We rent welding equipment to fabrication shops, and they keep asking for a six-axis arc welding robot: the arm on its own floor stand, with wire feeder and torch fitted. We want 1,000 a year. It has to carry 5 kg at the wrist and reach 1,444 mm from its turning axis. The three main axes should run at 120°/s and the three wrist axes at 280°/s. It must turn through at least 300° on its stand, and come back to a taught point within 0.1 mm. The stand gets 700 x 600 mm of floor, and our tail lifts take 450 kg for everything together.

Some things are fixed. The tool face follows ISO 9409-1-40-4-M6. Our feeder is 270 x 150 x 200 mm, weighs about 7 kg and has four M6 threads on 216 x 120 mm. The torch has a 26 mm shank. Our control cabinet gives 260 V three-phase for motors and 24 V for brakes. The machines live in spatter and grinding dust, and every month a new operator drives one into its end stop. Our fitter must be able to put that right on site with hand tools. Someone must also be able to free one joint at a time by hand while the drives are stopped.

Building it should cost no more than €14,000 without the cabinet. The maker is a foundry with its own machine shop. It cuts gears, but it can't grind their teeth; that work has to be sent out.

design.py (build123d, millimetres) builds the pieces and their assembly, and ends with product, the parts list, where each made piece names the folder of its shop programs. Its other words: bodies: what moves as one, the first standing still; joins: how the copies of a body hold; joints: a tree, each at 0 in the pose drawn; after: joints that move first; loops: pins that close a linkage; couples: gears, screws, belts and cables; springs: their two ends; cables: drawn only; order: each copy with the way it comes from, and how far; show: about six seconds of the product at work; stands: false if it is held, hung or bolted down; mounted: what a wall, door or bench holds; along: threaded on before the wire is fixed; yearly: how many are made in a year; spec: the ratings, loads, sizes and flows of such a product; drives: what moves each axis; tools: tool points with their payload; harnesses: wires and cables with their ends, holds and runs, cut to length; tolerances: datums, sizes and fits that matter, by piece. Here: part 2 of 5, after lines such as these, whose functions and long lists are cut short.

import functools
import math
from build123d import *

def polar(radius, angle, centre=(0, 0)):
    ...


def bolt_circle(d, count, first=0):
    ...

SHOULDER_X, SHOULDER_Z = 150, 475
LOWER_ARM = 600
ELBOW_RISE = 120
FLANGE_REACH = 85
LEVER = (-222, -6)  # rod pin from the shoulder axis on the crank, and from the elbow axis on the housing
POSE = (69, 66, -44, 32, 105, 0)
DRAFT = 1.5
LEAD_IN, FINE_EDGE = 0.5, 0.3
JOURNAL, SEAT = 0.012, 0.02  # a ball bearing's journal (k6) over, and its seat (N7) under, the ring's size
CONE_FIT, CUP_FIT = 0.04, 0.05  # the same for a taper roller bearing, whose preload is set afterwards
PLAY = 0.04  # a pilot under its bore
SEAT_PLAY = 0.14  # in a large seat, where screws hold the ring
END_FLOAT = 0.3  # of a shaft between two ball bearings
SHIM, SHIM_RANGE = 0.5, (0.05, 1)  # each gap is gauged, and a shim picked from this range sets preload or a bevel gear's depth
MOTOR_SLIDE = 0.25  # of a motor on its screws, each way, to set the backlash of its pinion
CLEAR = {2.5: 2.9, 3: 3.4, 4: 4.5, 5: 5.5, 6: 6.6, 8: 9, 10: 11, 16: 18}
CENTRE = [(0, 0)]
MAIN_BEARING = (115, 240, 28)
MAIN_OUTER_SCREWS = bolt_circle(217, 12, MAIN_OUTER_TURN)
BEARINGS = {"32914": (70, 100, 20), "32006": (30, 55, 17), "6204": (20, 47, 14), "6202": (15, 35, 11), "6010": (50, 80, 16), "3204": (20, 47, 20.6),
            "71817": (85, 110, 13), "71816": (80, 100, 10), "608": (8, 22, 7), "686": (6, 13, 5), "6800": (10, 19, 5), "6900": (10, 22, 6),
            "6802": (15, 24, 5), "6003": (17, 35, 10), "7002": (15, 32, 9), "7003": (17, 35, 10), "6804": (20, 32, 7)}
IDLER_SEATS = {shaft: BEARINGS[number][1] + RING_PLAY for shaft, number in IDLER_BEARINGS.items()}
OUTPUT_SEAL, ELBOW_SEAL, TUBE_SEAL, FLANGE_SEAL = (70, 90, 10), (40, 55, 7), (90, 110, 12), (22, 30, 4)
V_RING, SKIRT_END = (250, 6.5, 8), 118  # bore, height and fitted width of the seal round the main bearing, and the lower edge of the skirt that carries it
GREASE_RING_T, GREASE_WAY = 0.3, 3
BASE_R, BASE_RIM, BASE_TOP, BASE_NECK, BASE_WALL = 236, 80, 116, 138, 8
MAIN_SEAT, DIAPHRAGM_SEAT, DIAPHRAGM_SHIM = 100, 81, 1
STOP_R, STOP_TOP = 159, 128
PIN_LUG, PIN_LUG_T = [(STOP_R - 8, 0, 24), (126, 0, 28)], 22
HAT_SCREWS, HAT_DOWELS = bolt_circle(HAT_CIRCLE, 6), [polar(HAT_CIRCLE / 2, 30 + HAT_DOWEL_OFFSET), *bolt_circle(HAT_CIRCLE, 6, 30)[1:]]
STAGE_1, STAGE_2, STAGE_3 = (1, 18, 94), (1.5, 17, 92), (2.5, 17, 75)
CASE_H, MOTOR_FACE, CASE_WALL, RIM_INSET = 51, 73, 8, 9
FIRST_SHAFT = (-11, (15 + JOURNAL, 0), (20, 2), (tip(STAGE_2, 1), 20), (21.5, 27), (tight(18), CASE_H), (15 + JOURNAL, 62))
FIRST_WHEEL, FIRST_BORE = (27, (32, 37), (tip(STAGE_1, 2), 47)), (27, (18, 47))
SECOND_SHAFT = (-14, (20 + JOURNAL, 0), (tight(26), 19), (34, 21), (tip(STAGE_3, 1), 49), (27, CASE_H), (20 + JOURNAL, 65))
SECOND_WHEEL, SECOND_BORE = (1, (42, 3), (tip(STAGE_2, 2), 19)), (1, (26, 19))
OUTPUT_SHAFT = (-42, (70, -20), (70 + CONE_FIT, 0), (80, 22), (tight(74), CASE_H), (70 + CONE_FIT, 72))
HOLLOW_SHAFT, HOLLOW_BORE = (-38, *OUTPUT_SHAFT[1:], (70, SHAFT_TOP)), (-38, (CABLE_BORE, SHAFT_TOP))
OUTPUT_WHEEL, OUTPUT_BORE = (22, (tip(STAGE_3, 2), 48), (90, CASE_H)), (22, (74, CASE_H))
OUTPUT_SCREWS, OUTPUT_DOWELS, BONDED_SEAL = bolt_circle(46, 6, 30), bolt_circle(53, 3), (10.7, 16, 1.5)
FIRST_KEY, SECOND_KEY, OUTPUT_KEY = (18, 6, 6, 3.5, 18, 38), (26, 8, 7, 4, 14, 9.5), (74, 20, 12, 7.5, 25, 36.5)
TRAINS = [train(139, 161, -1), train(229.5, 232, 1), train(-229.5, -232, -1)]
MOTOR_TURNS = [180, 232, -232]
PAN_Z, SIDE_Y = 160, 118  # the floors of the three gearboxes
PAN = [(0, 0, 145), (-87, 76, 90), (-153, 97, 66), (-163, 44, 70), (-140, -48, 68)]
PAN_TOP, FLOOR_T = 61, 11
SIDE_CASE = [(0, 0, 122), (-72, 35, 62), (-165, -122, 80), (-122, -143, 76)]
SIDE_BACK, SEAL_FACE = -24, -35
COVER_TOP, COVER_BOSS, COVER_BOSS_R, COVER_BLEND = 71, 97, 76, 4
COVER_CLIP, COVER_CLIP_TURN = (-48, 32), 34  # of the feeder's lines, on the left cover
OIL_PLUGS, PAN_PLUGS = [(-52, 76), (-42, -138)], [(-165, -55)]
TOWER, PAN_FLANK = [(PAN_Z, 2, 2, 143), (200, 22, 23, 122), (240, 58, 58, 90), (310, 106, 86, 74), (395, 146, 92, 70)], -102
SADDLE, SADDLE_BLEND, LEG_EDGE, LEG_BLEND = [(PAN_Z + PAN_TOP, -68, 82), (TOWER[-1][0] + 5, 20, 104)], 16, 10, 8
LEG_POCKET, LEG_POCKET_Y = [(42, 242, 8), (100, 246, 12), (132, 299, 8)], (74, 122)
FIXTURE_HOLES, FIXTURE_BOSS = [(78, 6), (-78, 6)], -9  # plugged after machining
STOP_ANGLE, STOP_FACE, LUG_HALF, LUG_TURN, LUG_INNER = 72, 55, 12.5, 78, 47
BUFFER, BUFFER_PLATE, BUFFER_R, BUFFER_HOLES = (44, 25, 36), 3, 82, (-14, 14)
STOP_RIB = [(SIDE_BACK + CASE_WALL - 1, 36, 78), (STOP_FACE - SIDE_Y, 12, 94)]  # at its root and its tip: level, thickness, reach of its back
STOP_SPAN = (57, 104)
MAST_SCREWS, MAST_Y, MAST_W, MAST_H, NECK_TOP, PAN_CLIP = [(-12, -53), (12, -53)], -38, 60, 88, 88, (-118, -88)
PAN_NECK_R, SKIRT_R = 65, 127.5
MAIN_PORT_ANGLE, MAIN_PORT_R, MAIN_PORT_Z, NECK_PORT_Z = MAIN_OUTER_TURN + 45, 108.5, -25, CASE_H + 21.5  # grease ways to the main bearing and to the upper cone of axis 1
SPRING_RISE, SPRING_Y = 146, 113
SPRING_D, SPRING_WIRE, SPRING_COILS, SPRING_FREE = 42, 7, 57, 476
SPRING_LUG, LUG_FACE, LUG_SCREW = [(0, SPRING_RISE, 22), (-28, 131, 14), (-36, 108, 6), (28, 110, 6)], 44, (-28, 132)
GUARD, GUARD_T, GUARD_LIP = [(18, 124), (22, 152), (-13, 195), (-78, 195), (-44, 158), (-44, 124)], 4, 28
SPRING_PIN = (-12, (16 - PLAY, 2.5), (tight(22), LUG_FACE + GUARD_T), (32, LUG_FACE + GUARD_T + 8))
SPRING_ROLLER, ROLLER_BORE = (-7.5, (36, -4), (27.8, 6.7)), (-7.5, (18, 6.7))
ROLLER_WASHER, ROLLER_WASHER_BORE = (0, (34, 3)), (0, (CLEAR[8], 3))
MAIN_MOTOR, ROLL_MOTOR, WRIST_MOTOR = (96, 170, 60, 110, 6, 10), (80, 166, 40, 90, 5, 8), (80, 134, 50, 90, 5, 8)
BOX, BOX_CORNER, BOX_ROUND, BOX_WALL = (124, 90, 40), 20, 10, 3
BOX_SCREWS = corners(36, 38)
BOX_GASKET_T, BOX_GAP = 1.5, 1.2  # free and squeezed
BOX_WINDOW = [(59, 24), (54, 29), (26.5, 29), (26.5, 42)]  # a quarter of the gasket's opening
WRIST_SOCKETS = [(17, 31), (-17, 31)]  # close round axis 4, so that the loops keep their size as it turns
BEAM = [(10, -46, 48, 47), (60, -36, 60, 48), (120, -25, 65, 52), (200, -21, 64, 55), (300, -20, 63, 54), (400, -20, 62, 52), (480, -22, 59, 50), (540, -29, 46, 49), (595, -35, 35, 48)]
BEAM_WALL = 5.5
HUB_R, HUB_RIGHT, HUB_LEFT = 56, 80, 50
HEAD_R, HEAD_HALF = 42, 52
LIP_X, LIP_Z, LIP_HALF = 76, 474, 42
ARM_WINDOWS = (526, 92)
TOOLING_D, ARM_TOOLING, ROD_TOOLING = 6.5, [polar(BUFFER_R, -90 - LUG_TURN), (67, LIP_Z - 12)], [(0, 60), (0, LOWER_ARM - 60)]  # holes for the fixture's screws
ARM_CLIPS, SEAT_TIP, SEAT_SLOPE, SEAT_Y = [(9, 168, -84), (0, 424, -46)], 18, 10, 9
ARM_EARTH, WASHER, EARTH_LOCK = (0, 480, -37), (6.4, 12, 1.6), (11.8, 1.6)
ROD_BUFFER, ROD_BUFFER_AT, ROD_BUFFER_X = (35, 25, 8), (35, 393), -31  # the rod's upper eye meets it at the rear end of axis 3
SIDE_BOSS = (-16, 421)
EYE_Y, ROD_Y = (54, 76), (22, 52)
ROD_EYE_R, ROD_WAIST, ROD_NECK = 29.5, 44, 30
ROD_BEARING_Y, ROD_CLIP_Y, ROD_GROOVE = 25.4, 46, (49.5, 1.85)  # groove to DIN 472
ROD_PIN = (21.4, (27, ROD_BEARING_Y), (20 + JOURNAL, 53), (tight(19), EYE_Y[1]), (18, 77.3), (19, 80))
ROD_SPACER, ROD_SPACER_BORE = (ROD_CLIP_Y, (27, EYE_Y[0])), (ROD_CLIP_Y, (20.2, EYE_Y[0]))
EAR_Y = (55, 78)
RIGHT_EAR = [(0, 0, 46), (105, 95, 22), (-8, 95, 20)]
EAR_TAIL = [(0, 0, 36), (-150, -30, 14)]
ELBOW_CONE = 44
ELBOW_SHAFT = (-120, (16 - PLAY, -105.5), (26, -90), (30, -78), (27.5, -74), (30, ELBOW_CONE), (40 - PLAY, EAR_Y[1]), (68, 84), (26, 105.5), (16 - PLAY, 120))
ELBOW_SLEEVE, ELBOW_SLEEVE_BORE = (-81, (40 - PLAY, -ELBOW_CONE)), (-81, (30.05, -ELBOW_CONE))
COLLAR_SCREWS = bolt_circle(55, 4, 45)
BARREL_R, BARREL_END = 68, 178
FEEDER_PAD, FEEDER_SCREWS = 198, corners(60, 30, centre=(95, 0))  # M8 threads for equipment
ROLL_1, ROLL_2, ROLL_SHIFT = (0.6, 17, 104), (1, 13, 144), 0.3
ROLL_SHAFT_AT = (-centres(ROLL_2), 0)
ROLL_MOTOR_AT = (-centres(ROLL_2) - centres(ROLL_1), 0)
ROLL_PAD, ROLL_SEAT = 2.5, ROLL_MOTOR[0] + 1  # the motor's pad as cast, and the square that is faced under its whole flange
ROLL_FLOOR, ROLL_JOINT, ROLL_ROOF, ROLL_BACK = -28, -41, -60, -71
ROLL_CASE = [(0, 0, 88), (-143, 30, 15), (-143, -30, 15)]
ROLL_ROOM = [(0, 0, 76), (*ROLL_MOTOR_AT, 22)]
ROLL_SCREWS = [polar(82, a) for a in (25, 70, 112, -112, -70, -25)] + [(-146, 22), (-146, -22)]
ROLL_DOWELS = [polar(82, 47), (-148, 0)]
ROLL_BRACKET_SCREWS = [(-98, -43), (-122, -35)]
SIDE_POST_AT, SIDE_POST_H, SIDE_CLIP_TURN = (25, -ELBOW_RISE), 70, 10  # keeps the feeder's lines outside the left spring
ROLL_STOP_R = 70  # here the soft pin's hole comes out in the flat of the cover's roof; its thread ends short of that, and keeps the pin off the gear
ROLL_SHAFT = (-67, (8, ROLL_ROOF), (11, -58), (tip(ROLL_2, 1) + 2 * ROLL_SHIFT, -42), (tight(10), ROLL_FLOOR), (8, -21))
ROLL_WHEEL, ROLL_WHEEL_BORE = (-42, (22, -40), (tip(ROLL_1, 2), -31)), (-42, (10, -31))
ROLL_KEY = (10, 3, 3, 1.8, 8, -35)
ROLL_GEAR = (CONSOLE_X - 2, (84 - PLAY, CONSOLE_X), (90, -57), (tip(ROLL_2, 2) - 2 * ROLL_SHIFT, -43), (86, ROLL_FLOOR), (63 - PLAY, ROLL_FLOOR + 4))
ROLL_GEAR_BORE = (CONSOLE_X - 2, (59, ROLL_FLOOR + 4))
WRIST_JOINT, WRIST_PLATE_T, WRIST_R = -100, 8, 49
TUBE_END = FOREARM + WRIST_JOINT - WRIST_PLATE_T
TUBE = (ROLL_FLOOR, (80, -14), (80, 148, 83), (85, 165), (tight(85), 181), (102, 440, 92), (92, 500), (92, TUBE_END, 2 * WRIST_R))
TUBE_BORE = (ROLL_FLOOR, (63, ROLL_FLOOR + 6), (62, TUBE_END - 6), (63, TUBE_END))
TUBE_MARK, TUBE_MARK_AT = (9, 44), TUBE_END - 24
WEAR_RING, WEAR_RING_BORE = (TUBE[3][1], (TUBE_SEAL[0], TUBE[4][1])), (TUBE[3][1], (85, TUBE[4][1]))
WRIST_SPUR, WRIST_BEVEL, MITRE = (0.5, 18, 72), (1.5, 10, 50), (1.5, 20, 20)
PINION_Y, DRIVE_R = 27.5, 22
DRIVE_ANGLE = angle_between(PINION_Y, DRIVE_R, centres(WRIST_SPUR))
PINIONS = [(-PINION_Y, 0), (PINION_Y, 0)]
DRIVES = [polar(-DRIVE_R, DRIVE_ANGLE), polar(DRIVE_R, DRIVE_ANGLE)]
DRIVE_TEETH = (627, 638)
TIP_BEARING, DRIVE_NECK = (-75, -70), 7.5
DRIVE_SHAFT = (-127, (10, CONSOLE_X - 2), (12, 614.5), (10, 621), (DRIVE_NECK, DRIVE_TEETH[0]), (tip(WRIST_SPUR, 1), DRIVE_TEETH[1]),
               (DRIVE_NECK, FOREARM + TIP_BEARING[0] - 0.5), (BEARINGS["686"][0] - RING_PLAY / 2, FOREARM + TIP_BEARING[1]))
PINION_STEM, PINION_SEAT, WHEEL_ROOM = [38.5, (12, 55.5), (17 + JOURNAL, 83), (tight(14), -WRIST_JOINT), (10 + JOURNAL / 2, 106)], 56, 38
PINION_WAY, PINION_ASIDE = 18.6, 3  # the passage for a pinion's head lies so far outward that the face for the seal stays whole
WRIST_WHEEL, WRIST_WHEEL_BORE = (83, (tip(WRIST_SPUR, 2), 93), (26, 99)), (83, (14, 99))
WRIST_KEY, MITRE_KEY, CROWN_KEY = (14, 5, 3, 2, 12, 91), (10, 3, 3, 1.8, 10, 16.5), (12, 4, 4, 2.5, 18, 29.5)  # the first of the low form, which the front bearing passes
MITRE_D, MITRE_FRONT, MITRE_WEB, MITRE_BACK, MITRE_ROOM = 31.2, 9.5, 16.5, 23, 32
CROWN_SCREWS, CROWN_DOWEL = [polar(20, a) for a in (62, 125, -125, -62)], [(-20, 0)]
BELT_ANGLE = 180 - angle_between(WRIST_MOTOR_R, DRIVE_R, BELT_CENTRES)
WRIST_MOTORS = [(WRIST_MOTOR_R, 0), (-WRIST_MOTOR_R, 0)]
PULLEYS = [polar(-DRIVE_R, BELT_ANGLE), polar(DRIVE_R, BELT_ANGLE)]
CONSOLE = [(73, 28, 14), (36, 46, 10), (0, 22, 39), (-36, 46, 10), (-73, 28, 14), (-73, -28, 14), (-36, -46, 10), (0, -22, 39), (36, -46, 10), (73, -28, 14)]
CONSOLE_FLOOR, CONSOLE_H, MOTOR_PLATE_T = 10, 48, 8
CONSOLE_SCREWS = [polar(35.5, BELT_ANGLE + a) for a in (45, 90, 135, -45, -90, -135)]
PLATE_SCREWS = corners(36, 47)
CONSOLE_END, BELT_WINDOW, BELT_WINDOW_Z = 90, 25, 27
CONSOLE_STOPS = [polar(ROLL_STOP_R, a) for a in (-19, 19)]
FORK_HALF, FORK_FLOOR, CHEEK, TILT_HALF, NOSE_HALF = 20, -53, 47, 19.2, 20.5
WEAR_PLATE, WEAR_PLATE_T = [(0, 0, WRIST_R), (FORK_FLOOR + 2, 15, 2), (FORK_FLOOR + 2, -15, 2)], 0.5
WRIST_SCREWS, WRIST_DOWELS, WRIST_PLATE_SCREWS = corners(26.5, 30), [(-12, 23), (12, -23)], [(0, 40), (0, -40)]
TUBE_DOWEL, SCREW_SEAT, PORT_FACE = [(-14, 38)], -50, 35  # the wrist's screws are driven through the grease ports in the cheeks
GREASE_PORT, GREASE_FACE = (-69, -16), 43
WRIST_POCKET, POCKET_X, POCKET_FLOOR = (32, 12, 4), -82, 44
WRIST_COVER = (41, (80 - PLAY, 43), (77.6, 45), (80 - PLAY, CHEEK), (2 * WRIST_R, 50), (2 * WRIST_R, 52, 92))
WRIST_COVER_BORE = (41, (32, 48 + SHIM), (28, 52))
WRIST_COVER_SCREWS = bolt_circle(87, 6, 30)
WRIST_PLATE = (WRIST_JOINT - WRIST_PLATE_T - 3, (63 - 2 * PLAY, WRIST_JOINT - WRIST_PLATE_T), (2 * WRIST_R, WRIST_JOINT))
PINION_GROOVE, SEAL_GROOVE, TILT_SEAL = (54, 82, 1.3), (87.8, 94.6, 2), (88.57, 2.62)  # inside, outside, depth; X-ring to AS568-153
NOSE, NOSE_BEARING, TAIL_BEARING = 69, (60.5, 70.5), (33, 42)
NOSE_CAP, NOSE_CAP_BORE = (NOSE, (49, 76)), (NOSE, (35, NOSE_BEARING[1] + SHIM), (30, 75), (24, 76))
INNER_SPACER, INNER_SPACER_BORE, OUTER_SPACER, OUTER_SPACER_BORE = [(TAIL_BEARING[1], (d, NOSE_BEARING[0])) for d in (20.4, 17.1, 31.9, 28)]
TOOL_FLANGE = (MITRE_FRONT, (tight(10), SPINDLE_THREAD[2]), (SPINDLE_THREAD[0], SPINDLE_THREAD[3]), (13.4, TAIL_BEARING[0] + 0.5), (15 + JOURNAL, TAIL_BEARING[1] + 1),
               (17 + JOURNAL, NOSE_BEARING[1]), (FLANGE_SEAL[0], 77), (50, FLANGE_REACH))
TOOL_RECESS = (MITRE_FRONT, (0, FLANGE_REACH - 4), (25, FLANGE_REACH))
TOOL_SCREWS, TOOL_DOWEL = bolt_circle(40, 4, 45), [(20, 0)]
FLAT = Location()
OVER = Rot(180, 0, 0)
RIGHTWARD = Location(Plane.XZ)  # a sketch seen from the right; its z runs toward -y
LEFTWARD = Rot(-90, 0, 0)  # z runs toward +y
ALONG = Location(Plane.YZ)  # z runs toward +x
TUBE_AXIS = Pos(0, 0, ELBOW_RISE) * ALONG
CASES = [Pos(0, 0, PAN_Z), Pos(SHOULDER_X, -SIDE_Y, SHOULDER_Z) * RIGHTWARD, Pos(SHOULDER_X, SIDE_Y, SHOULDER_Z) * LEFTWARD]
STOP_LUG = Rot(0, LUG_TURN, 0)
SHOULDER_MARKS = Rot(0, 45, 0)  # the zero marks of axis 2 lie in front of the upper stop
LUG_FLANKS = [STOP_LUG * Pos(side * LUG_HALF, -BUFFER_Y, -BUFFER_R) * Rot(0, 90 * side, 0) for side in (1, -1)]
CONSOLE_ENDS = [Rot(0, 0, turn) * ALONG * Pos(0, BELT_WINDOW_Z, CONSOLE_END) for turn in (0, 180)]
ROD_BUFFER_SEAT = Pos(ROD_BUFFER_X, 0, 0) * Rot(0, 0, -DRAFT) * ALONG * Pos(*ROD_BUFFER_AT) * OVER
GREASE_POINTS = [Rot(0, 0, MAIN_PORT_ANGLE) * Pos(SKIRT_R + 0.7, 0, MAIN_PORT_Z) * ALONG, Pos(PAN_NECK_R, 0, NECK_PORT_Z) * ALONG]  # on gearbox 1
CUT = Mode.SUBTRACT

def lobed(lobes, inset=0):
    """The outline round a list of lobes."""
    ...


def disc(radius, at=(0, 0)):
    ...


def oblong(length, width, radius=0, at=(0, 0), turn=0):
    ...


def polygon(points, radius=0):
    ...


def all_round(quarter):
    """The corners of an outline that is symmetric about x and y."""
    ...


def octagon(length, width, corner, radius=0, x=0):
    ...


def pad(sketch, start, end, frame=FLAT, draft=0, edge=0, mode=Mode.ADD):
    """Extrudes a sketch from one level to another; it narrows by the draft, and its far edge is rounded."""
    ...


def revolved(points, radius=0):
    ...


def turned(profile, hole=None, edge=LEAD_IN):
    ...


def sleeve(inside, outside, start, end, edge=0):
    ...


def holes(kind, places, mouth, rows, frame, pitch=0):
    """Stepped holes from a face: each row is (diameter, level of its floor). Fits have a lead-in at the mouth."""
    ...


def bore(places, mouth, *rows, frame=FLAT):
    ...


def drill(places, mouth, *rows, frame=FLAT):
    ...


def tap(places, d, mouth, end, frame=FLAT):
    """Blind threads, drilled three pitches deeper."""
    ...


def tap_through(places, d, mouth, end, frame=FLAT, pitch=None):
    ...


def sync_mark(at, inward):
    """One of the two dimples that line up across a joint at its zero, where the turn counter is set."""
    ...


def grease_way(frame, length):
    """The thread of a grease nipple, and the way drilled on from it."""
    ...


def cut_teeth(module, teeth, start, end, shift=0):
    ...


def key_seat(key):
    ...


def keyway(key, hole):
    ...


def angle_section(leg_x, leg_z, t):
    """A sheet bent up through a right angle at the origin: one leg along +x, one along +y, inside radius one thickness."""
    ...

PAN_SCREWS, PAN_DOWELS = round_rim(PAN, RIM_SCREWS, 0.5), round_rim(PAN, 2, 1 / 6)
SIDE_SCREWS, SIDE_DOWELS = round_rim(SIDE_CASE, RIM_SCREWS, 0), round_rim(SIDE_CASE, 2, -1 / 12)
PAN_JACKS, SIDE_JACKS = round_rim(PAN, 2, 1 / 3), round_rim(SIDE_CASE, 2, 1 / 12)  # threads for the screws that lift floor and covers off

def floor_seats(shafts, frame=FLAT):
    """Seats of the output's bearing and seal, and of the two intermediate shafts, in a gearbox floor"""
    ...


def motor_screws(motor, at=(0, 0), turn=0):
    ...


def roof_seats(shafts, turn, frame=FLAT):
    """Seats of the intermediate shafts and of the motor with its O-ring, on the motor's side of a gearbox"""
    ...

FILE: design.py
@functools.cache
def floor_casting():
    second, first, _ = TRAINS[0]
    seat = MAIN_SEAT + MAIN_BEARING[2] - PAN_Z
    with BuildPart() as floor:
        pad(lobed(PAN), 0, -FLOOR_T, draft=DRAFT)
        add(revolved([(94, -FLOOR_T), (98, seat - 3), (117, seat - 3), (117.5, SKIRT_END - PAN_Z), (SKIRT_R, SKIRT_END - PAN_Z), (SKIRT_R + 1, -FLOOR_T)]))
        add(revolved([(0, -FLOOR_T), (0, SEAL_FACE), (53, SEAL_FACE), (61, -FLOOR_T)]))
        pad(disc(34, second), -FLOOR_T, -23, draft=DRAFT, edge=3)
        pad(disc(27, first), -FLOOR_T, -20, draft=DRAFT, edge=3)
        pad(lobed(PIN_LUG), 0, -PIN_LUG_T, draft=DRAFT, edge=3)
    return floor.part


def make_gearbox_floor():
    seat = MAIN_SEAT + MAIN_BEARING[2] - PAN_Z
    with BuildPart() as floor:
        add(floor_casting())
        add(sleeve(180, MAIN_BEARING[1] + SEAT_PLAY, BASE_TOP - PAN_Z, seat), mode=CUT)
        add(sleeve(V_RING[0], 2 * BASE_NECK, BASE_TOP - PAN_Z, BASE_TOP + V_RING[2] - PAN_Z), mode=CUT)
        grease_way(GREASE_POINTS[0], SKIRT_R - MAIN_PORT_R + 2 * GREASE_WAY)
        drill([polar(MAIN_PORT_R, MAIN_PORT_ANGLE)], seat, (GREASE_WAY + 1, MAIN_PORT_Z + 2))
        floor_seats(TRAINS[0])
        tap(MAIN_OUTER_SCREWS, 8, seat, seat + 14)
        drill(PAN_SCREWS, -FLOOR_T, (14, 1 - FLOOR_T), (CLEAR[8], 0))
        bore(PAN_DOWELS, 0, (8, -FLOOR_T))
        tap_through(PAN_JACKS, 8, 0, -FLOOR_T)
        sync_mark((STOP_R + 15.6, 0, -14), (-1, 0, 0))
        drill([(STOP_R, 0)], 0, (16.1, -PIN_LUG_T))
    return floor.part


def tower_section(z, x, y, radius):
    """The front lobes move out with the height, while the rear and the right flank keep the pan's outline."""
    inset = (z - PAN_Z) * math.tan(math.radians(DRAFT))
    rear = [(u, v, r - inset) for u, v, r in PAN[1:]]
    return Pos(0, 0, z) * lobed([(x, -y, radius), (x, y, radius), *rear, (*polar(y, PAN_FLANK), PAN[0][2] - y)])


def pan_and_legs():
    """The outside of gearbox 1, whose wall runs on without a step into both legs."""
    reach = 300
    with BuildPart() as saddle:
        loft([Pos(0, 0, z) * polygon(half + flipped(half[::-1]), SADDLE_BLEND + 4)
              for z, rear, inner in SADDLE for half in [[(reach, inner), (rear, inner), (rear, reach), (-reach, reach)]]], ruled=True)
        fillet(saddle.edges().group_by(Axis.Z)[0], SADDLE_BLEND)
    with BuildPart() as tower:
        loft([tower_section(*row) for row in TOWER])
        add(saddle.part, mode=CUT)
        fillet([edge for edge in tower.edges(Select.NEW) if edge.center().Z < TOWER[-1][0] - 1], LEG_EDGE)
    return tower.part


@functools.cache
def side_case():
    """The outside of the right gearbox."""
    with BuildPart() as case:
        pad(lobed(SIDE_CASE), CASE_H, SIDE_BACK, CASES[1], DRAFT, 16)
        pad(disc(62), SIDE_BACK, SEAL_FACE, CASES[1], DRAFT, 3)
        for at in FIXTURE_HOLES:
            pad(disc(19, at), SIDE_BACK + 1, SEAL_FACE, CASES[1], DRAFT)
        pad(lobed(SPRING_LUG), LUG_FACE, 18, CASES[1], DRAFT, 3)
    return case.part


@functools.cache
def side_room():
    """The room in the right gearbox, round its bosses."""
    second, first, _ = TRAINS[1]
    with BuildPart() as room:
        pad(lobed(SIDE_CASE, CASE_WALL), CASE_H, SIDE_BACK + CASE_WALL, CASES[1], DRAFT, 8)
        for at, radius in (((0, 0), 60), (second, 34), (first, 27)):
            add(CASES[1] * Pos(*at) * turned((SIDE_BACK + CASE_WALL, (2 * radius, 0, 2 * radius - 1)), edge=0), mode=CUT)
        for at in FIXTURE_HOLES:
            pad(disc(20, at), SIDE_BACK + CASE_WALL, FIXTURE_BOSS, CASES[1], DRAFT, mode=CUT)
        boss = revolved([(0, CASE_H - 34), (8, CASE_H - 24), (8, CASE_H), (0, CASE_H)])
        add([CASES[1] * Pos(*at) * boss for at in SIDE_SCREWS + SIDE_DOWELS + SIDE_JACKS], mode=CUT)
    return room.part


def stop_rib(side):
    """One stop of axis 2: an upright face for the buffer, and a back that slopes down to the gearbox."""
    face, (inner, outer) = LUG_HALF + BUFFER[2], STOP_SPAN
    with BuildPart() as rib:
        loft([Pos(0, 0, z) * polygon([(side * face, -inner), (side * face, -outer), (side * (face + t), -back), (side * (face + t), -inner)], 4) for z, t, back in STOP_RIB], ruled=True)
        fillet(rib.edges().group_by(Axis.Z)[0], 3)
    return CASES[1] * Rot(0, 0, side * STOP_ANGLE - LUG_TURN) * rib.part


@functools.cache
def turning_casting():
    second, first, motor = TRAINS[0]
    with BuildPart() as body:
        add(pan_and_legs())
        for case in (side_case(), side_case().mirror(Plane.XZ)):
            add(case)
            fillet(body.edges(Select.NEW), LEG_BLEND)
        add([side_room(), side_room().mirror(Plane.XZ)], mode=CUT)
        for side in (1, -1):
            pad(lobed(LEG_POCKET), *(side * y for y in LEG_POCKET_Y), RIGHTWARD, DRAFT, 5, CUT)
        pad(lobed(PAN, CASE_WALL), 0, CASE_H, CASES[0], DRAFT, 4, CUT)
        boss = revolved([(0, 0), (8, 0), (7, CASE_H + 1), (0, CASE_H + 1)])
        add([CASES[0] * Pos(*at) * boss for at in PAN_SCREWS + PAN_DOWELS + PAN_JACKS])
        pad(disc(PAN_NECK_R), PAN_TOP, NECK_TOP, CASES[0], DRAFT)
        pad(disc(1.5 + ROD_EYE_R - LEVER[0], (SHOULDER_X, SHOULDER_Z)), 3 - ROD_Y[0], -PAN_NECK_R, RIGHTWARD, mode=CUT)  # room for the rod's eye
        pad(disc(33, second), PAN_TOP, MOTOR_FACE - 1, CASES[0], DRAFT, 3)
        pad(disc(26, first), PAN_TOP, 70, CASES[0], DRAFT, 3)
        pad(oblong(98, 98, 16, motor, MOTOR_TURNS[0]), PAN_TOP - 8, MOTOR_FACE, CASES[0], DRAFT)
        pad(disc(15, PAN_PLUGS[0]), PAN_TOP, PAN_TOP + 4, CASES[0], DRAFT)
        pad(disc(10, PAN_CLIP), PAN_TOP, PAN_TOP + 7, CASES[0], DRAFT)
        add([stop_rib(1), stop_rib(-1)])
    return body.part


def flipped(places):
    return [(x, -y) for x, y in places]


def make_turning_body():
    with BuildPart() as body:
        add(turning_casting())
        bore(CENTRE, CASE_H, (100 - CUP_FIT, CASE_H + GREASE_RING_T + 20 + SHIM), (OUTPUT_SEAL[1], CASE_H + 32), (76, NECK_TOP), frame=CASES[0])
        grease_way(CASES[0] * GREASE_POINTS[1], PAN_NECK_R - OUTPUT_SEAL[1] / 2 + 1)
        roof_seats(TRAINS[0], MOTOR_TURNS[0], CASES[0])
        tap(PAN_SCREWS, 8, 0, 18, CASES[0])
        bore(PAN_DOWELS, 0, (8, 11), frame=CASES[0])
        tap_through(PAN_PLUGS, 16, PAN_TOP + 4, CASE_H, CASES[0], 1.5)
        tap(MAST_SCREWS, 6, NECK_TOP, NECK_TOP - 11, CASES[0])
        tap([PAN_CLIP], 6, PAN_TOP + 7, PAN_TOP - 3, CASES[0])
        for frame, hand in zip(CASES[1:], (list, flipped)):
            floor_seats(hand(TRAINS[1]), frame)
            tap(hand(SIDE_SCREWS), 8, CASE_H, CASE_H - 16, frame)
            bore(hand(SIDE_DOWELS), CASE_H, (8, CASE_H - 11), frame=frame)
            bore(hand([(0, SPRING_RISE)]), LUG_FACE, (22, 18), frame=frame)
            tap_through(hand(FIXTURE_HOLES), 8, FIXTURE_BOSS, SEAL_FACE, frame)
        tap([LUG_SCREW], 8, LUG_FACE, LUG_FACE - 15, CASES[1])
        sync_mark(point(Pos(SHOULDER_X, 0, SHOULDER_Z) * SHOULDER_MARKS, 0, -87, 61.8), way(SHOULDER_MARKS, 0, 0, -1))
    return body.part


@functools.cache
def cover_casting():
    second, _, motor = TRAINS[1]
    with BuildPart() as cover:
        pad(lobed(SIDE_CASE), CASE_H, COVER_TOP, draft=3, edge=7)
        pad(disc(COVER_BOSS_R + 4), COVER_TOP, COVER_BOSS, draft=8, edge=5)
        pad(disc(27, second), COVER_TOP, COVER_BOSS + 2, draft=3, edge=6)
        deck = cover.faces().filter_by(Axis.Z).filter_by_position(Axis.Z, COVER_TOP - 0.1, COVER_TOP + 0.1)[0]
        fillet([edge for foot in deck.inner_wires() for edge in foot.edges()], COVER_BLEND)
        pad(oblong(97, 97, 16, motor, MOTOR_TURNS[1]), COVER_TOP, MOTOR_FACE)
        for at in OIL_PLUGS:
            pad(disc(15, at), COVER_TOP, MOTOR_FACE)
    return cover.part


@functools.cache
def make_right_cover():
    with BuildPart() as cover:
        add(cover_casting())
        bore(CENTRE, CASE_H, (100 - CUP_FIT, CASE_H + 20 + SHIM), (90, COVER_BOSS - 10))
        drill(bolt_circle(79, 2), CASE_H + 20 + SHIM, (20, CASE_H + 26))  # room for a puller's claws behind the cup
        roof_seats(TRAINS[1], MOTOR_TURNS[1])
        drill(SIDE_SCREWS, MOTOR_FACE, (20, CASE_H + 12), (CLEAR[8], CASE_H))
        bore(SIDE_DOWELS, CASE_H, (8, CASE_H + 11))
        tap_through(SIDE_JACKS, 8, CASE_H, COVER_TOP)
        tap_through(OIL_PLUGS, 16, MOTOR_FACE, CASE_H, pitch=1.5)
    return cover.part


def make_left_cover():
    with BuildPart() as cover:
        add(make_right_cover())
        tap(flipped([COVER_CLIP]), 6, COVER_BOSS, COVER_BOSS - 10)
        mirror(about=Plane.XZ, mode=Mode.REPLACE)
    return cover.part


def pinion_shaft(profile, stage, key, shift=0):
    """A shaft with its pinion cut on its largest diameter, and a key seat for its wheel."""
    with BuildPart() as shaft:
        add(turned(profile))
        cut_teeth(stage[0], stage[1], *toothed_span(profile), shift)
        key_seat(key)
    return shaft.part


def toothed_span(profile):
    """From where to where the largest diameter of a profile runs."""
    row = max(range(1, len(profile)), key=lambda k: (profile[k][0], k))
    return profile[row - 1][1] if row > 1 else profile[0], profile[row][1]


def spur_wheel(profile, hole, stage, key, lightening=None):
    with BuildPart() as wheel:
        add(turned(profile, hole, FINE_EDGE))
        keyway(key, hole)
        if lightening:
            drill(bolt_circle(lightening[0], 6, 30), profile[0], (lightening[1], profile[-1][1]))
        cut_teeth(stage[0], stage[2], *toothed_span(profile))
    return wheel.part


def make_first_shaft():
    return pinion_shaft(FIRST_SHAFT, STAGE_2, FIRST_KEY)


def make_second_shaft():
    return pinion_shaft(SECOND_SHAFT, STAGE_3, SECOND_KEY)


def make_first_wheel():
    return spur_wheel(FIRST_WHEEL, FIRST_BORE, STAGE_1, FIRST_KEY)


def make_second_wheel():
    return spur_wheel(SECOND_WHEEL, SECOND_BORE, STAGE_2, SECOND_KEY, (86, 25))


def make_output_wheel():
    return spur_wheel(OUTPUT_WHEEL, OUTPUT_BORE, STAGE_3, OUTPUT_KEY, (134, 25))

def make_output_shaft():
    with BuildPart() as shaft:
        add(turned(OUTPUT_SHAFT))
        key_seat(OUTPUT_KEY)
        drill(OUTPUT_SCREWS, OUTPUT_SHAFT[0], (CLEAR[10], OUTPUT_SHAFT[-1][1]))
        bore(OUTPUT_DOWELS, OUTPUT_SHAFT[0], (10, OUTPUT_SHAFT[0] + 15))
    return shaft.part


def make_hollow_shaft():
    with BuildPart() as shaft:
        add(turned(HOLLOW_SHAFT, HOLLOW_BORE))
        key_seat(OUTPUT_KEY)
        tap(HAT_SCREWS, 6, HOLLOW_SHAFT[0], HOLLOW_SHAFT[0] + 15)
        bore(HAT_DOWELS, HOLLOW_SHAFT[0], (6, HOLLOW_SHAFT[0] + 11))
    return shaft.part


def make_spring_pin():
    with BuildPart() as pin:
        add(turned(SPRING_PIN))
        tap(CENTRE, 8, SPRING_PIN[0], SPRING_PIN[0] + 16)
    return pin.part


def make_spring_roller():
    return turned(SPRING_ROLLER, ROLLER_BORE)


def make_roller_washer():
    return turned(ROLLER_WASHER, ROLLER_WASHER_BORE)


SPRING_SPAN = math.dist((0, SPRING_RISE), polar(LOWER_ARM, 90 - POSE[1]))
SPRING_EYE = (SPRING_D - SPRING_WIRE) / 2


def make_balancing_spring():
    with BuildPart() as spring:
        add(sleeve(SPRING_D - 2 * SPRING_WIRE, SPRING_D, 2 * SPRING_EYE - SPRING_WIRE / 2, SPRING_SPAN + SPRING_WIRE / 2))
        with Locations(*[Pos(0, 0, SPRING_EYE + z) * RIGHTWARD for z in (0, SPRING_SPAN)]):
            add(sleeve(SPRING_D - 2 * SPRING_WIRE, SPRING_D, -SPRING_WIRE / 2, SPRING_WIRE / 2, 1))
        for z in (1.5 * SPRING_EYE, SPRING_SPAN + 0.5 * SPRING_EYE):
            with Locations((SPRING_EYE, 0, z), (-SPRING_EYE, 0, z)):
                Box(SPRING_WIRE - 0.4, SPRING_WIRE - 0.4, SPRING_EYE)
        pad(disc(SPRING_D / 2), 0, SPRING_SPAN + 2 * SPRING_EYE, mode=Mode.INTERSECT)
    return spring.part


def make_spring_guard():
    (front, top), (rear, _) = GUARD[2:4]
    with BuildPart() as guard:
        pad(polygon(GUARD), 0, GUARD_T)
        lip = Location(Plane((0, top + 3 * GUARD_T, GUARD_T), x_dir=(0, -1, 0), z_dir=(1, 0, 0)))
        pad(angle_section(3 * GUARD_T, GUARD_LIP, GUARD_T), rear, front, lip)
        drill([(0, SPRING_RISE)], 0, (22.5, GUARD_T))
        drill([LUG_SCREW], 0, (CLEAR[8], GUARD_T))
    return guard.part


# ---------------------------------------------------------------- lower arm, crank and rod


def beam(rows, wall=0):
    """The lower arm's box section, drafted both ways from y = 0."""
    sections = []
    for z, rear, front, half in rows:
        rear, front, half = rear + wall, front - wall, half - wall
        lean = half * math.tan(math.radians(DRAFT))
        with BuildSketch() as section:
            Polygon((front, 0), (front - lean, half), (rear + lean, half), (rear, 0), (rear + lean, -half), (front - lean, -half), align=None)
            fillet([v for v in section.vertices() if abs(v.Y) > 1], 11 - wall)
        sections.append(Pos(0, 0, z) * section.sketch)
    with BuildPart() as solid:
        loft(sections)
    return solid.part


def both_ways(sketch, right, left, edge=0, middle=0):
    """A boss across an arm, drafted to both sides of the parting."""
    pad(sketch, -middle, right, RIGHTWARD, DRAFT, edge)
    pad(sketch, -middle, -left, RIGHTWARD, DRAFT, edge)


@functools.cache
def lower_arm_skin():
    with BuildPart() as arm:
        both_ways(disc(HUB_R), HUB_RIGHT, HUB_LEFT)
        pad(oblong(32, 60, 4, (0, -76)), LUG_INNER, HUB_RIGHT - 1, STOP_LUG * RIGHTWARD, DRAFT, 2)  # carries the buffers of axis 2
        both_ways(disc(HEAD_R, (0, LOWER_ARM)), HEAD_HALF, HEAD_HALF)
        both_ways(polygon([(52, LIP_Z - 50), (LIP_X, LIP_Z - 18), (LIP_X, LIP_Z + 18), (52, LIP_Z + 18)], 5), LIP_HALF, LIP_HALF, 3)
        for y, z, x in (*ARM_CLIPS, ARM_EARTH):
            foot = SEAT_TIP / 2 - (x + 14) * math.tan(math.radians(SEAT_SLOPE))
            both_ways(polygon([(x, z - SEAT_TIP / 2), (-14, z - foot), (-14, z + foot), (x, z + SEAT_TIP / 2)], 2), SEAT_Y, SEAT_Y + y)
        pad(oblong(24, 42, 3, (ROD_BUFFER_X + 12, ROD_BUFFER_AT[1])), 0, -54, RIGHTWARD, DRAFT)
        pad(disc(10, SIDE_BOSS), 0, 55, RIGHTWARD, DRAFT, 2)
        add(beam(BEAM))
    return arm.part


@functools.cache
def lower_arm_room():
    with BuildPart() as room:
        add(beam(BEAM, BEAM_WALL))
        pad(disc(HUB_R - 4), -60, 60, RIGHTWARD, mode=CUT)
        pad(disc(HEAD_R - 4, (0, LOWER_ARM)), -60, 60, RIGHTWARD, mode=CUT)
        pad(disc(35), -HUB_LEFT, 55, RIGHTWARD)
        pad(disc(23.5, (0, LOWER_ARM)), -HEAD_HALF, HEAD_HALF, RIGHTWARD)
        pad(oblong(56, 46, 12, (0, ARM_WINDOWS[0])), 25, 90, ALONG)  # front window
        pad(oblong(56, 50, 12, (0, ARM_WINDOWS[1])), -5, -70, ALONG)  # rear window
    return room.part


def buffer_seat(side):
    return Rot(0, 0, -LUG_TURN) * oblong(12, 60, 4.5, (side * (LUG_HALF + 6), -BUFFER_R - 3.5))


def make_lower_arm():
    shaft_end = SIDE_Y + OUTPUT_SHAFT[0]
    with BuildPart() as arm:
        add(lower_arm_skin())
        add(lower_arm_room(), mode=CUT)
        bore(CENTRE, HUB_RIGHT, (OUTPUT_SHAFT[1][0] + PLAY, shaft_end), frame=RIGHTWARD)
        tap_through(OUTPUT_SCREWS, 10, shaft_end, 55, RIGHTWARD)
        bore(OUTPUT_DOWELS, shaft_end, (10, 55), frame=RIGHTWARD)
        bore(CENTRE, -HUB_LEFT, (80 - SEAT, 2 * END_FLOAT - 30), frame=RIGHTWARD)
        for side in (1, -1):
            bore([(0, LOWER_ARM)], side * HEAD_HALF, (55 - CUP_FIT, side * (ELBOW_CONE - 17)), frame=RIGHTWARD)
        drill(ARM_TOOLING, HUB_RIGHT, (TOOLING_D, -HUB_RIGHT), frame=RIGHTWARD)
        tap([(0, LIP_Z)], 6, LIP_X, LIP_X - 12, ALONG)
        for y, z, x in (*ARM_CLIPS, ARM_EARTH):
            tap([(y, z)], 6, x, x + 11, ALONG)
        tap_through(CENTRE, ROD_BUFFER[2], 0, -17, ROD_BUFFER_SEAT)
        for side in (1, -1):
            pad(buffer_seat(side), HUB_RIGHT, STOP_FACE - 0.5, RIGHTWARD, mode=CUT)
        tap_through([(x, 0) for x in BUFFER_HOLES], 5, 0, -2 * LUG_HALF, LUG_FLANKS[0])
        sync_mark(point(SHOULDER_MARKS, 0, -76, HUB_R - 2), way(SHOULDER_MARKS, 0, 0, -1))
        sync_mark((0, -48.9, LOWER_ARM - 52), (0, 1, 0))
    return arm.part


@functools.cache
def crank_casting():
    middle = sum(EYE_Y) / 2
    with BuildPart() as crank:
        both_ways(lobed([(0, 0, 46), (*LEVER, 21)]), -EYE_Y[0] - 3, EYE_Y[1] - 2, 3, middle)
        both_ways(disc(52), -EYE_Y[0] - 1, HUB_RIGHT, 2, middle)
        both_ways(disc(25, LEVER), -EYE_Y[0], EYE_Y[1], 0, middle)
        pad(disc(30), -middle, -30, RIGHTWARD, DRAFT)
    return crank.part


def make_crank():
    shaft_end = SIDE_Y + OUTPUT_SHAFT[0]
    with BuildPart() as crank:
        add(crank_casting())
        add(LEFTWARD * sleeve(50, 70, 30, 46), mode=CUT)
        bore(CENTRE, HUB_RIGHT, (OUTPUT_SHAFT[1][0] + PLAY, shaft_end), frame=LEFTWARD)
        tap(OUTPUT_SCREWS, 10, shaft_end, shaft_end - 19, LEFTWARD)
        bore(OUTPUT_DOWELS, shaft_end, (10, shaft_end - 16), frame=LEFTWARD)
        bore([LEVER], -EYE_Y[0], (19, -EYE_Y[1]), frame=RIGHTWARD)
    return crank.part


@functools.cache
def rod_casting():
    middle = sum(ROD_Y) / 2
    with BuildSketch() as shank:
        with BuildLine():
            for side in (1, -1):
                ThreePointArc((side * ROD_NECK / 2, 0), (side * ROD_WAIST / 2, LOWER_ARM / 2), (side * ROD_NECK / 2, LOWER_ARM))
            for z in (0, LOWER_ARM):
                Line((-ROD_NECK / 2, z), (ROD_NECK / 2, z))
        make_face()
        fillet(shank.vertices(), 8)
    with BuildPart() as rod:
        both_ways(shank.sketch, -ROD_Y[0] - 2, ROD_Y[1] - 2, 4, middle)
        for z in (0, LOWER_ARM):
            both_ways(disc(ROD_EYE_R, (0, z)), -ROD_Y[0], ROD_Y[1], 0, middle)
    return rod.part


def make_parallel_rod():
    with BuildPart() as rod:
        add(rod_casting())
        bore([(0, 0), (0, LOWER_ARM)], -ROD_Y[1], (47 - SEAT, -ROD_BEARING_Y), frame=RIGHTWARD)
        add([Pos(0, ROD_CLIP_Y, z) * LEFTWARD * sleeve(41, ROD_GROOVE[0], 0, ROD_GROOVE[1]) for z in (0, LOWER_ARM)], mode=CUT)
        drill([(0, 0), (0, LOWER_ARM)], -ROD_Y[0], (41, -ROD_BEARING_Y), frame=RIGHTWARD)
        drill(ROD_TOOLING, -ROD_Y[1], (TOOLING_D, -ROD_Y[0]), frame=RIGHTWARD)
    return rod.part


def make_rod_pin():
    return turned(ROD_PIN)


def make_rod_spacer():
    return turned(ROD_SPACER, ROD_SPACER_BORE)


# ---------------------------------------------------------------- elbow and axis 4


@functools.cache
def elbow_casting():
    flange = ROLL_JOINT + 9
    with BuildPart() as housing:
        add(TUBE_AXIS * revolved([(44, flange), (BARREL_R + 6, flange), (BARREL_R + 4, 140), (BARREL_R, 154), (BARREL_R, BARREL_END - 4), (BARREL_R - 4, BARREL_END),
                                  (49, BARREL_END), (49, 146), (64, 128), (66, 8), (44, -12)]))
        pad(lobed(ROLL_CASE), ROLL_JOINT, flange, TUBE_AXIS, DRAFT, 2)
        pad(lobed([(-52, 40, 12), *ROLL_CASE[1:], (-52, -40, 12)], 1), flange - 2, -2, TUBE_AXIS, DRAFT)
        pad(oblong(ROLL_MOTOR[0] + 10, ROLL_MOTOR[0], 10, (ROLL_MOTOR_AT[0] + 5, 0)), -4, ROLL_PAD, TUBE_AXIS)
        pad(oblong(140, 56, 10, (40, -ELBOW_RISE)), BARREL_R - 1, ROLL_CASE[0][2], LEFTWARD, DRAFT, 2)  # clamping rim
        pad(oblong(122, 38, 4, (40, -ELBOW_RISE)), ROLL_CASE[0][2], BARREL_R + 7, LEFTWARD, DRAFT, 2, CUT)
        pad(disc(10, SIDE_POST_AT), BARREL_R + 7, ROLL_CASE[0][2], LEFTWARD, DRAFT)
        for side in (1, -1):
            pad(lobed(RIGHT_EAR), side * EAR_Y[0], side * (EAR_Y[1] - 6), RIGHTWARD, DRAFT, 5)
            pad(disc(38), side * EAR_Y[0], side * EAR_Y[1], RIGHTWARD, DRAFT)
            pad(oblong(110, 22, 8, (45, 78)), side * 50, side * (EAR_Y[0] + 2), RIGHTWARD)
        pad(lobed(EAR_TAIL), EAR_Y[0], EAR_Y[1] - 8, RIGHTWARD, DRAFT, 4)
        pad(lobed([(0, -4, 34), (*LEVER, 20)]), -EAR_Y[0], 2 - EYE_Y[1], RIGHTWARD, DRAFT, 4)
        pad(disc(25, LEVER), -EYE_Y[0], -EYE_Y[1], RIGHTWARD, DRAFT)
        for x in {x for x, _ in FEEDER_SCREWS}:
            pad(oblong(26, 84, 8, (x, 0)), ELBOW_RISE + 52, FEEDER_PAD, draft=DRAFT)
        pad(disc(44), ROLL_JOINT, BARREL_END, TUBE_AXIS, mode=CUT)
        pad(disc(49), 0, BARREL_END, TUBE_AXIS, mode=CUT)
    return housing.part


def make_elbow_housing():
    with BuildPart() as housing:
        add(elbow_casting())
        drill(CENTRE, ROLL_JOINT, (120, ROLL_FLOOR), frame=TUBE_AXIS)
        drill([ROLL_SHAFT_AT], ROLL_JOINT, (68, ROLL_FLOOR), frame=TUBE_AXIS)
        bore(CENTRE, ROLL_FLOOR, (100, ROLL_FLOOR + 10 + SHIM), (93, ROLL_FLOOR + 12), frame=TUBE_AXIS)
        bore(CENTRE, BARREL_END, (110, 152), (102, 143), frame=TUBE_AXIS)
        bore([ROLL_SHAFT_AT], ROLL_FLOOR, (IDLER_SEATS["Roll"], ROLL_FLOOR + 7), (17, ROLL_FLOOR + 9), frame=TUBE_AXIS)
        drill([ROLL_MOTOR_AT], ROLL_JOINT, (ROLL_MOTOR[2] + 2 * MOTOR_SLIDE, 0), frame=TUBE_AXIS)
        pad(oblong(ROLL_SEAT, ROLL_SEAT, at=ROLL_MOTOR_AT), 0, ROLL_PAD, TUBE_AXIS, mode=CUT)
        tap(motor_screws(ROLL_MOTOR, ROLL_MOTOR_AT), 5, 0, -14, TUBE_AXIS)
        tap_through(ROLL_SCREWS[:6], 5, ROLL_JOINT, ROLL_JOINT + 9, TUBE_AXIS)
        tap(ROLL_SCREWS[6:], 5, ROLL_JOINT, ROLL_JOINT + 11, TUBE_AXIS)
        bore(ROLL_DOWELS, ROLL_JOINT, (4, ROLL_JOINT + 6), frame=TUBE_AXIS)
        for side in (1, -1):
            bore(CENTRE, side * EAR_Y[1], (40, side * EAR_Y[0]), frame=RIGHTWARD)
        tap(COLLAR_SCREWS, 6, EAR_Y[1], EAR_Y[1] - 13, LEFTWARD)
        bore([LEVER], -EYE_Y[1], (19, -EYE_Y[0]), frame=RIGHTWARD)
        tap(FEEDER_SCREWS, 8, FEEDER_PAD, FEEDER_PAD - 17)
        tap([SIDE_POST_AT], 6, ROLL_CASE[0][2], ROLL_CASE[0][2] - 11, LEFTWARD)
        sync_mark((0, -EAR_Y[0] - 4, -RIGHT_EAR[0][2]), (0, 0, 1))
        sync_mark((BARREL_END, 0, ELBOW_RISE - 60), (-1, 0, 0))
    return housing.part


def make_elbow_shaft():
    with BuildPart() as shaft:
        add(turned(ELBOW_SHAFT))
        drill(COLLAR_SCREWS, EAR_Y[1], (CLEAR[6], EAR_Y[1] + 6))
        for side in (1, -1):
            tap(CENTRE, 8, side * ELBOW_SHAFT[0], side * (ELBOW_SHAFT[0] + 16))
    return shaft.part


def make_elbow_sleeve():
    return turned(ELBOW_SLEEVE, ELBOW_SLEEVE_BORE)


@functools.cache
def roll_cover_skin():
    with BuildPart() as cover:
        pad(lobed(ROLL_CASE), ROLL_JOINT, ROLL_BACK, draft=2, edge=4)
        pad(disc(64), ROLL_BACK, ROLL_BACK - 5, draft=2, edge=2)
    return cover.part


@functools.cache
def roll_cover_room():
    with BuildPart() as room:
        pad(lobed(ROLL_ROOM), ROLL_JOINT, ROLL_ROOF, draft=2, edge=2)
    return room.part


def make_roll_cover():
    with BuildPart() as cover:
        add(roll_cover_skin())
        add(roll_cover_room(), mode=CUT)
        bore(CENTRE, ROLL_ROOF, (TUBE_SEAL[1], ROLL_ROOF - TUBE_SEAL[2]), (94, ROLL_BACK - 5))
        bore([ROLL_SHAFT_AT], ROLL_ROOF, (IDLER_SEATS["Roll"], ROLL_ROOF - 7 - END_FLOAT), (17, ROLL_ROOF - 8))
        drill(ROLL_SCREWS, ROLL_BACK, (12, ROLL_JOINT - 22), (CLEAR[5], ROLL_JOINT))
        bore(ROLL_DOWELS, ROLL_JOINT, (4, ROLL_JOINT - 7))
        tap(ROLL_BRACKET_SCREWS, 6, ROLL_BACK, ROLL_BACK + 12)
        tap([polar(-ROLL_STOP_R, DRIVE_ANGLE + BELT_ANGLE)], 8, ROLL_BACK, ROLL_BACK + 8)
    return cover.part


def make_roll_shaft():
    return pinion_shaft(ROLL_SHAFT, ROLL_2, ROLL_KEY, ROLL_SHIFT)


def make_roll_wheel():
    return spur_wheel(ROLL_WHEEL, ROLL_WHEEL_BORE, ROLL_1, ROLL_KEY)


TUBE_SCREWS = [polar(math.hypot(x, y), DRIVE_ANGLE + BELT_ANGLE - math.degrees(math.atan2(y, x))) for x, y in CONSOLE_SCREWS]


def make_roll_gear():
    with BuildPart() as gear:
        add(turned(ROLL_GEAR, ROLL_GEAR_BORE, FINE_EDGE))
        drill(TUBE_SCREWS, ROLL_GEAR[0], (CLEAR[5], ROLL_FLOOR))
        cut_teeth(ROLL_2[0], ROLL_2[2], *toothed_span(ROLL_GEAR), -ROLL_SHIFT)
    return gear.part


def make_arm_tube():
    with BuildPart() as tube:
        add(turned(TUBE, TUBE_BORE))
        tap(TUBE_SCREWS, 5, ROLL_FLOOR, ROLL_FLOOR + 15)
        tap(WRIST_SCREWS, 5, TUBE_END, TUBE_END - 14)
        bore(TUBE_DOWEL, TUBE_END, (4, TUBE_END - 7))
        sync_mark((0, -TUBE[5][0] / 2, BARREL_END + 8), (0, 1, 0))
        for side in (1, -1):
            pad(oblong(*TUBE_MARK, 4, (0, TUBE_MARK_AT)), side * (WRIST_R - 4), side * WRIST_R, ALONG, mode=CUT)  # seats for the calibration level
    return tube.part


def make_wear_ring():
    """The hard track of the tube's front seal, and the shoulder of its front bearing."""
    return turned(WEAR_RING, WEAR_RING_BORE)


# ---------------------------------------------------------------- drive of axes 5 and 6


@functools.cache
def console_skin():
    with BuildPart() as console:
        pad(lobed(CONSOLE), CONSOLE_H, 0, draft=2, edge=3)
        pad(oblong(2 * CONSOLE_END + 7, 40, 3), CONSOLE_H, 6, draft=2, edge=2)
    return console.part


@functools.cache
def console_room():
    with BuildPart() as room:
        pad(lobed(CONSOLE, 4.5), CONSOLE_H, CONSOLE_FLOOR, draft=2, edge=2)
        add([Pos(*at) * turned((CONSOLE_FLOOR, (12, CONSOLE_H, 10)), edge=0) for at in PLATE_SCREWS], mode=CUT)
    return room.part


def make_belt_console():
    with BuildPart() as console:
        add(console_skin())
        add(console_room(), mode=CUT)
        bore(CENTRE, 0, (84, 2))
        bore(PULLEYS, 2, (22, 8), (18, CONSOLE_FLOOR))
        drill(CONSOLE_SCREWS, CONSOLE_FLOOR, (10, CONSOLE_FLOOR - 4.5), (CLEAR[5], 0))
        tap(PLATE_SCREWS, 5, CONSOLE_H, CONSOLE_H - 11)
        bore(CONSOLE_STOPS, 0, (8, CONSOLE_FLOOR))
        for end in CONSOLE_ENDS:  # through these windows a belt is led onto its pulley, and its tension measured
            pad(oblong(50, 2 * CONSOLE_H), 0, 5, end, mode=CUT)
            drill(CENTRE, 0, (BELT_WINDOW, -9), frame=end)
    return console.part


def make_motor_plate():
    with BuildPart() as plate:
        pad(lobed(CONSOLE), 0, MOTOR_PLATE_T)
        drill(WRIST_MOTORS, 0, (WRIST_MOTOR[2] + 2, MOTOR_PLATE_T))
        tap_through([at for motor in WRIST_MOTORS for at in motor_screws(WRIST_MOTOR, motor)], 5, 0, MOTOR_PLATE_T)
        drill(PLATE_SCREWS, 0, (CLEAR[5], MOTOR_PLATE_T))
    return plate.part


def make_drive_shaft():
    with BuildPart() as shaft:
        add(turned(DRIVE_SHAFT, edge=FINE_EDGE))
        cut_teeth(*WRIST_SPUR[:2], *DRIVE_TEETH)
        pad(oblong(10, 26, at=(0, DRIVE_SHAFT[0] + 13)), 4.5, 6, ALONG, mode=CUT)  # flat for the pulley's set screw
    return shaft.part


@functools.cache
def box_skin():
    with BuildPart() as box:
        pad(octagon(*BOX[:2], BOX_CORNER, BOX_ROUND), 0, BOX[2], draft=2, edge=5)
        for x, y in BOX_SCREWS:
            pad(lobed([(x, y, 6), (x, 1.3 * y, 7)]), BOX[2], BOX_WALL, draft=2, mode=CUT)
    return box.part


@functools.cache
def box_room():
    with BuildPart() as room:
        pad(octagon(BOX[0] - 2 * BOX_WALL, BOX[1] - 2 * BOX_WALL, BOX_CORNER - 2, 7), 0, BOX[2] - BOX_WALL, draft=2, edge=2)
        for x, y in BOX_SCREWS:
            pad(lobed([(x, y, 6 + BOX_WALL), (x, 1.3 * y, 7 + BOX_WALL)]), BOX[2], 0, draft=2, mode=CUT)
    return room.part


@functools.cache
def make_motor_box():
    with BuildPart() as box:
        add(box_skin())
        add(box_room(), mode=CUT)
        drill(BOX_SCREWS, 0, (CLEAR[4], BOX_WALL))
    return box.part


def make_socket_box():
    with BuildPart() as box:
        add(make_motor_box())
        drill(WRIST_SOCKETS, BOX[2], (13, BOX[2] - BOX_WALL - 2))
    return box.part


def make_box_gasket():
    """Drawn at its free thickness; the box squeezes it by a fifth."""
    with BuildPart() as gasket:
        pad(octagon(*BOX[:2], BOX_CORNER, BOX_ROUND), 0, BOX_GASKET_T)
        pad(polygon(all_round(BOX_WINDOW), BOX_WALL), 0, BOX_GASKET_T, mode=CUT)
        drill(BOX_SCREWS, 0, (CLEAR[4], BOX_GASKET_T))
    return gasket.part


# ---------------------------------------------------------------- wrist


@functools.cache
def wrist_casting():
    with BuildPart() as housing:
        pad(disc(WRIST_R), WRIST_JOINT, 0, ALONG)
        both_ways(disc(WRIST_R + 1.2), CHEEK + 3, CHEEK + 3)
    return housing.part

def make_wrist_housing():
    with BuildPart() as housing:
        add(wrist_casting())
        pad(oblong(120, 2 * FORK_HALF, at=(FORK_FLOOR + 60, 0)), -60, 60, mode=CUT)
        for frame in (RIGHTWARD, LEFTWARD):
            pad(disc(WRIST_R + 2), CHEEK, CHEEK + 5, frame, mode=CUT)
            bore(CENTRE, CHEEK, (80, FORK_HALF), frame=frame)
            tap(WRIST_COVER_SCREWS, 3, CHEEK, CHEEK - 8, frame)
        drill(PINIONS, WRIST_JOINT, (WHEEL_ROOM, -81), (BEARINGS["6003"][1], -PINION_SEAT), (30, 1 - PINION_SEAT), frame=ALONG)
        drill(bolt_circle(2 * (PINION_Y + PINION_ASIDE), 2), -PINION_SEAT, (PINION_WAY, -36), frame=ALONG)
        bore(DRIVES, WRIST_JOINT, (BEARINGS["686"][1], TIP_BEARING[1]), (11, TIP_BEARING[1] + 1), frame=ALONG)
        drill(WRIST_SCREWS, WRIST_JOINT, (CLEAR[5], SCREW_SEAT), frame=ALONG)
        drill(WRIST_SCREWS, WRIST_R - 4, (11, PORT_FACE), (9, SCREW_SEAT), frame=ALONG)
        tap_through(WRIST_SCREWS, 10, PORT_FACE, 19, ALONG, 1)
        for side in (FLAT, OVER):
            pad(oblong(*WRIST_POCKET, (POCKET_X, 0)), POCKET_FLOOR, WRIST_R + 1, side, mode=CUT)
            drill([GREASE_PORT], WRIST_R, (14, GREASE_FACE), (4, 0), frame=side)
            holes("thread", [GREASE_PORT], GREASE_FACE, ((10, GREASE_FACE - 10), (9, GREASE_FACE - 13)), side, 1)
        sync_mark((0, -FORK_HALF - 4, WRIST_R + 0.6), (0, 0, -1))
        bore(WRIST_DOWELS, WRIST_JOINT, (4, WRIST_JOINT + 6), frame=ALONG)
        tap(WRIST_PLATE_SCREWS, 4, WRIST_JOINT, WRIST_JOINT + 11, ALONG)
    return housing.part


def make_wear_plate():
    """The hard track of an X-ring on a cheek of the fork; its straight edge stands on the fork's floor."""
    with BuildPart() as plate:
        pad(lobed(WEAR_PLATE), 0, WEAR_PLATE_T)
        drill(CENTRE, 0, (PINION_GROOVE[1], WEAR_PLATE_T))
    return plate.part


def make_wrist_plate():
    back = WRIST_JOINT - WRIST_PLATE_T
    with BuildPart() as plate:
        add(turned(WRIST_PLATE))
        bore(PINIONS, WRIST_JOINT, (22, WRIST_JOINT - 6 - SHIM), (18, WRIST_JOINT - 7))
        bore(DRIVES, WRIST_JOINT, (19, WRIST_JOINT - 5), (16, WRIST_PLATE[0]))
        drill(WRIST_SCREWS, WRIST_JOINT, (CLEAR[5], back))
        bore(TUBE_DOWEL, back, (4, WRIST_JOINT))
        bore(WRIST_DOWELS, WRIST_JOINT, (4, WRIST_PLATE[0]))
        drill(WRIST_PLATE_SCREWS, back, (8, back + 4.5), (CLEAR[4], WRIST_JOINT))
    return plate.part


def make_wrist_cover():
    with BuildPart() as cover:
        add(turned(WRIST_COVER, WRIST_COVER_BORE, FINE_EDGE))
        drill(WRIST_COVER_SCREWS, WRIST_COVER[-1][1], (6, CHEEK + 2), (CLEAR[3], CHEEK))
    return cover.part


def make_tilt_body():
    with BuildSketch() as outline:
        Circle(WRIST_R)
        Rectangle(NOSE, 2 * NOSE_HALF, align=(Align.MIN, Align.CENTER))
        fillet([v for v in outline.vertices() if 0 < v.X < NOSE - 1 and abs(v.Y) > 1], 9)
    with BuildPart() as body:
        pad(outline.sketch, -TILT_HALF, TILT_HALF, RIGHTWARD)
        for frame in (RIGHTWARD, LEFTWARD):
            for inside, outside, depth in (PINION_GROOVE, SEAL_GROOVE):
                add(frame * sleeve(inside, outside, TILT_HALF - depth, TILT_HALF), mode=CUT)
        bore(CENTRE, TILT_HALF, (MITRE_ROOM, 7), (21, -TILT_HALF), frame=RIGHTWARD)
        bore(CENTRE, TILT_HALF, (24, TILT_HALF - 5), frame=LEFTWARD)
        bore(CENTRE, NOSE, (35 - SEAT, NOSE_BEARING[0]), (MITRE_ROOM - SEAT, 7), frame=ALONG)
        tap(CROWN_SCREWS, 4, TILT_HALF, TILT_HALF - 8, RIGHTWARD)
        bore(CROWN_DOWEL, TILT_HALF, (4, TILT_HALF - 6), frame=RIGHTWARD)
        tap(TOOL_SCREWS, 2.5, NOSE, NOSE - 7, ALONG)
        sync_mark((0, 6 - TILT_HALF, WRIST_R), (0, 0, -1))
    return body.part


def make_nose_cap():
    with BuildPart() as cap:
        add(turned(NOSE_CAP, NOSE_CAP_BORE, FINE_EDGE))
        drill(TOOL_SCREWS, NOSE_CAP[1][1], (5, NOSE + 4), (CLEAR[2.5], NOSE))  # the heads pass through the cores of the flange's M6 threads
        sync_mark((-NOSE_CAP[1][0] / 2, 0, NOSE + 4), (1, 0, 0))
    return cap.part


def make_tool_flange():
    with BuildPart() as flange:
        add(turned(TOOL_FLANGE, TOOL_RECESS))
        tap_through(TOOL_SCREWS, 6, FLANGE_REACH, FLANGE_REACH - 8)
        bore(TOOL_DOWEL, FLANGE_REACH, (6, FLANGE_REACH - 8))
        key_seat(MITRE_KEY)
        sync_mark((0, TOOL_FLANGE[-1][0] / 2, FLANGE_REACH - 4), (0, -1, 0))
    return flange.part


def make_inner_spacer():
    return turned(INNER_SPACER, INNER_SPACER_BORE, FINE_EDGE)


def make_outer_spacer():
    return turned(OUTER_SPACER, OUTER_SPACER_BORE, FINE_EDGE)


def make_wrist_wheel():
    return spur_wheel(WRIST_WHEEL, WRIST_WHEEL_BORE, WRIST_SPUR, WRIST_KEY)
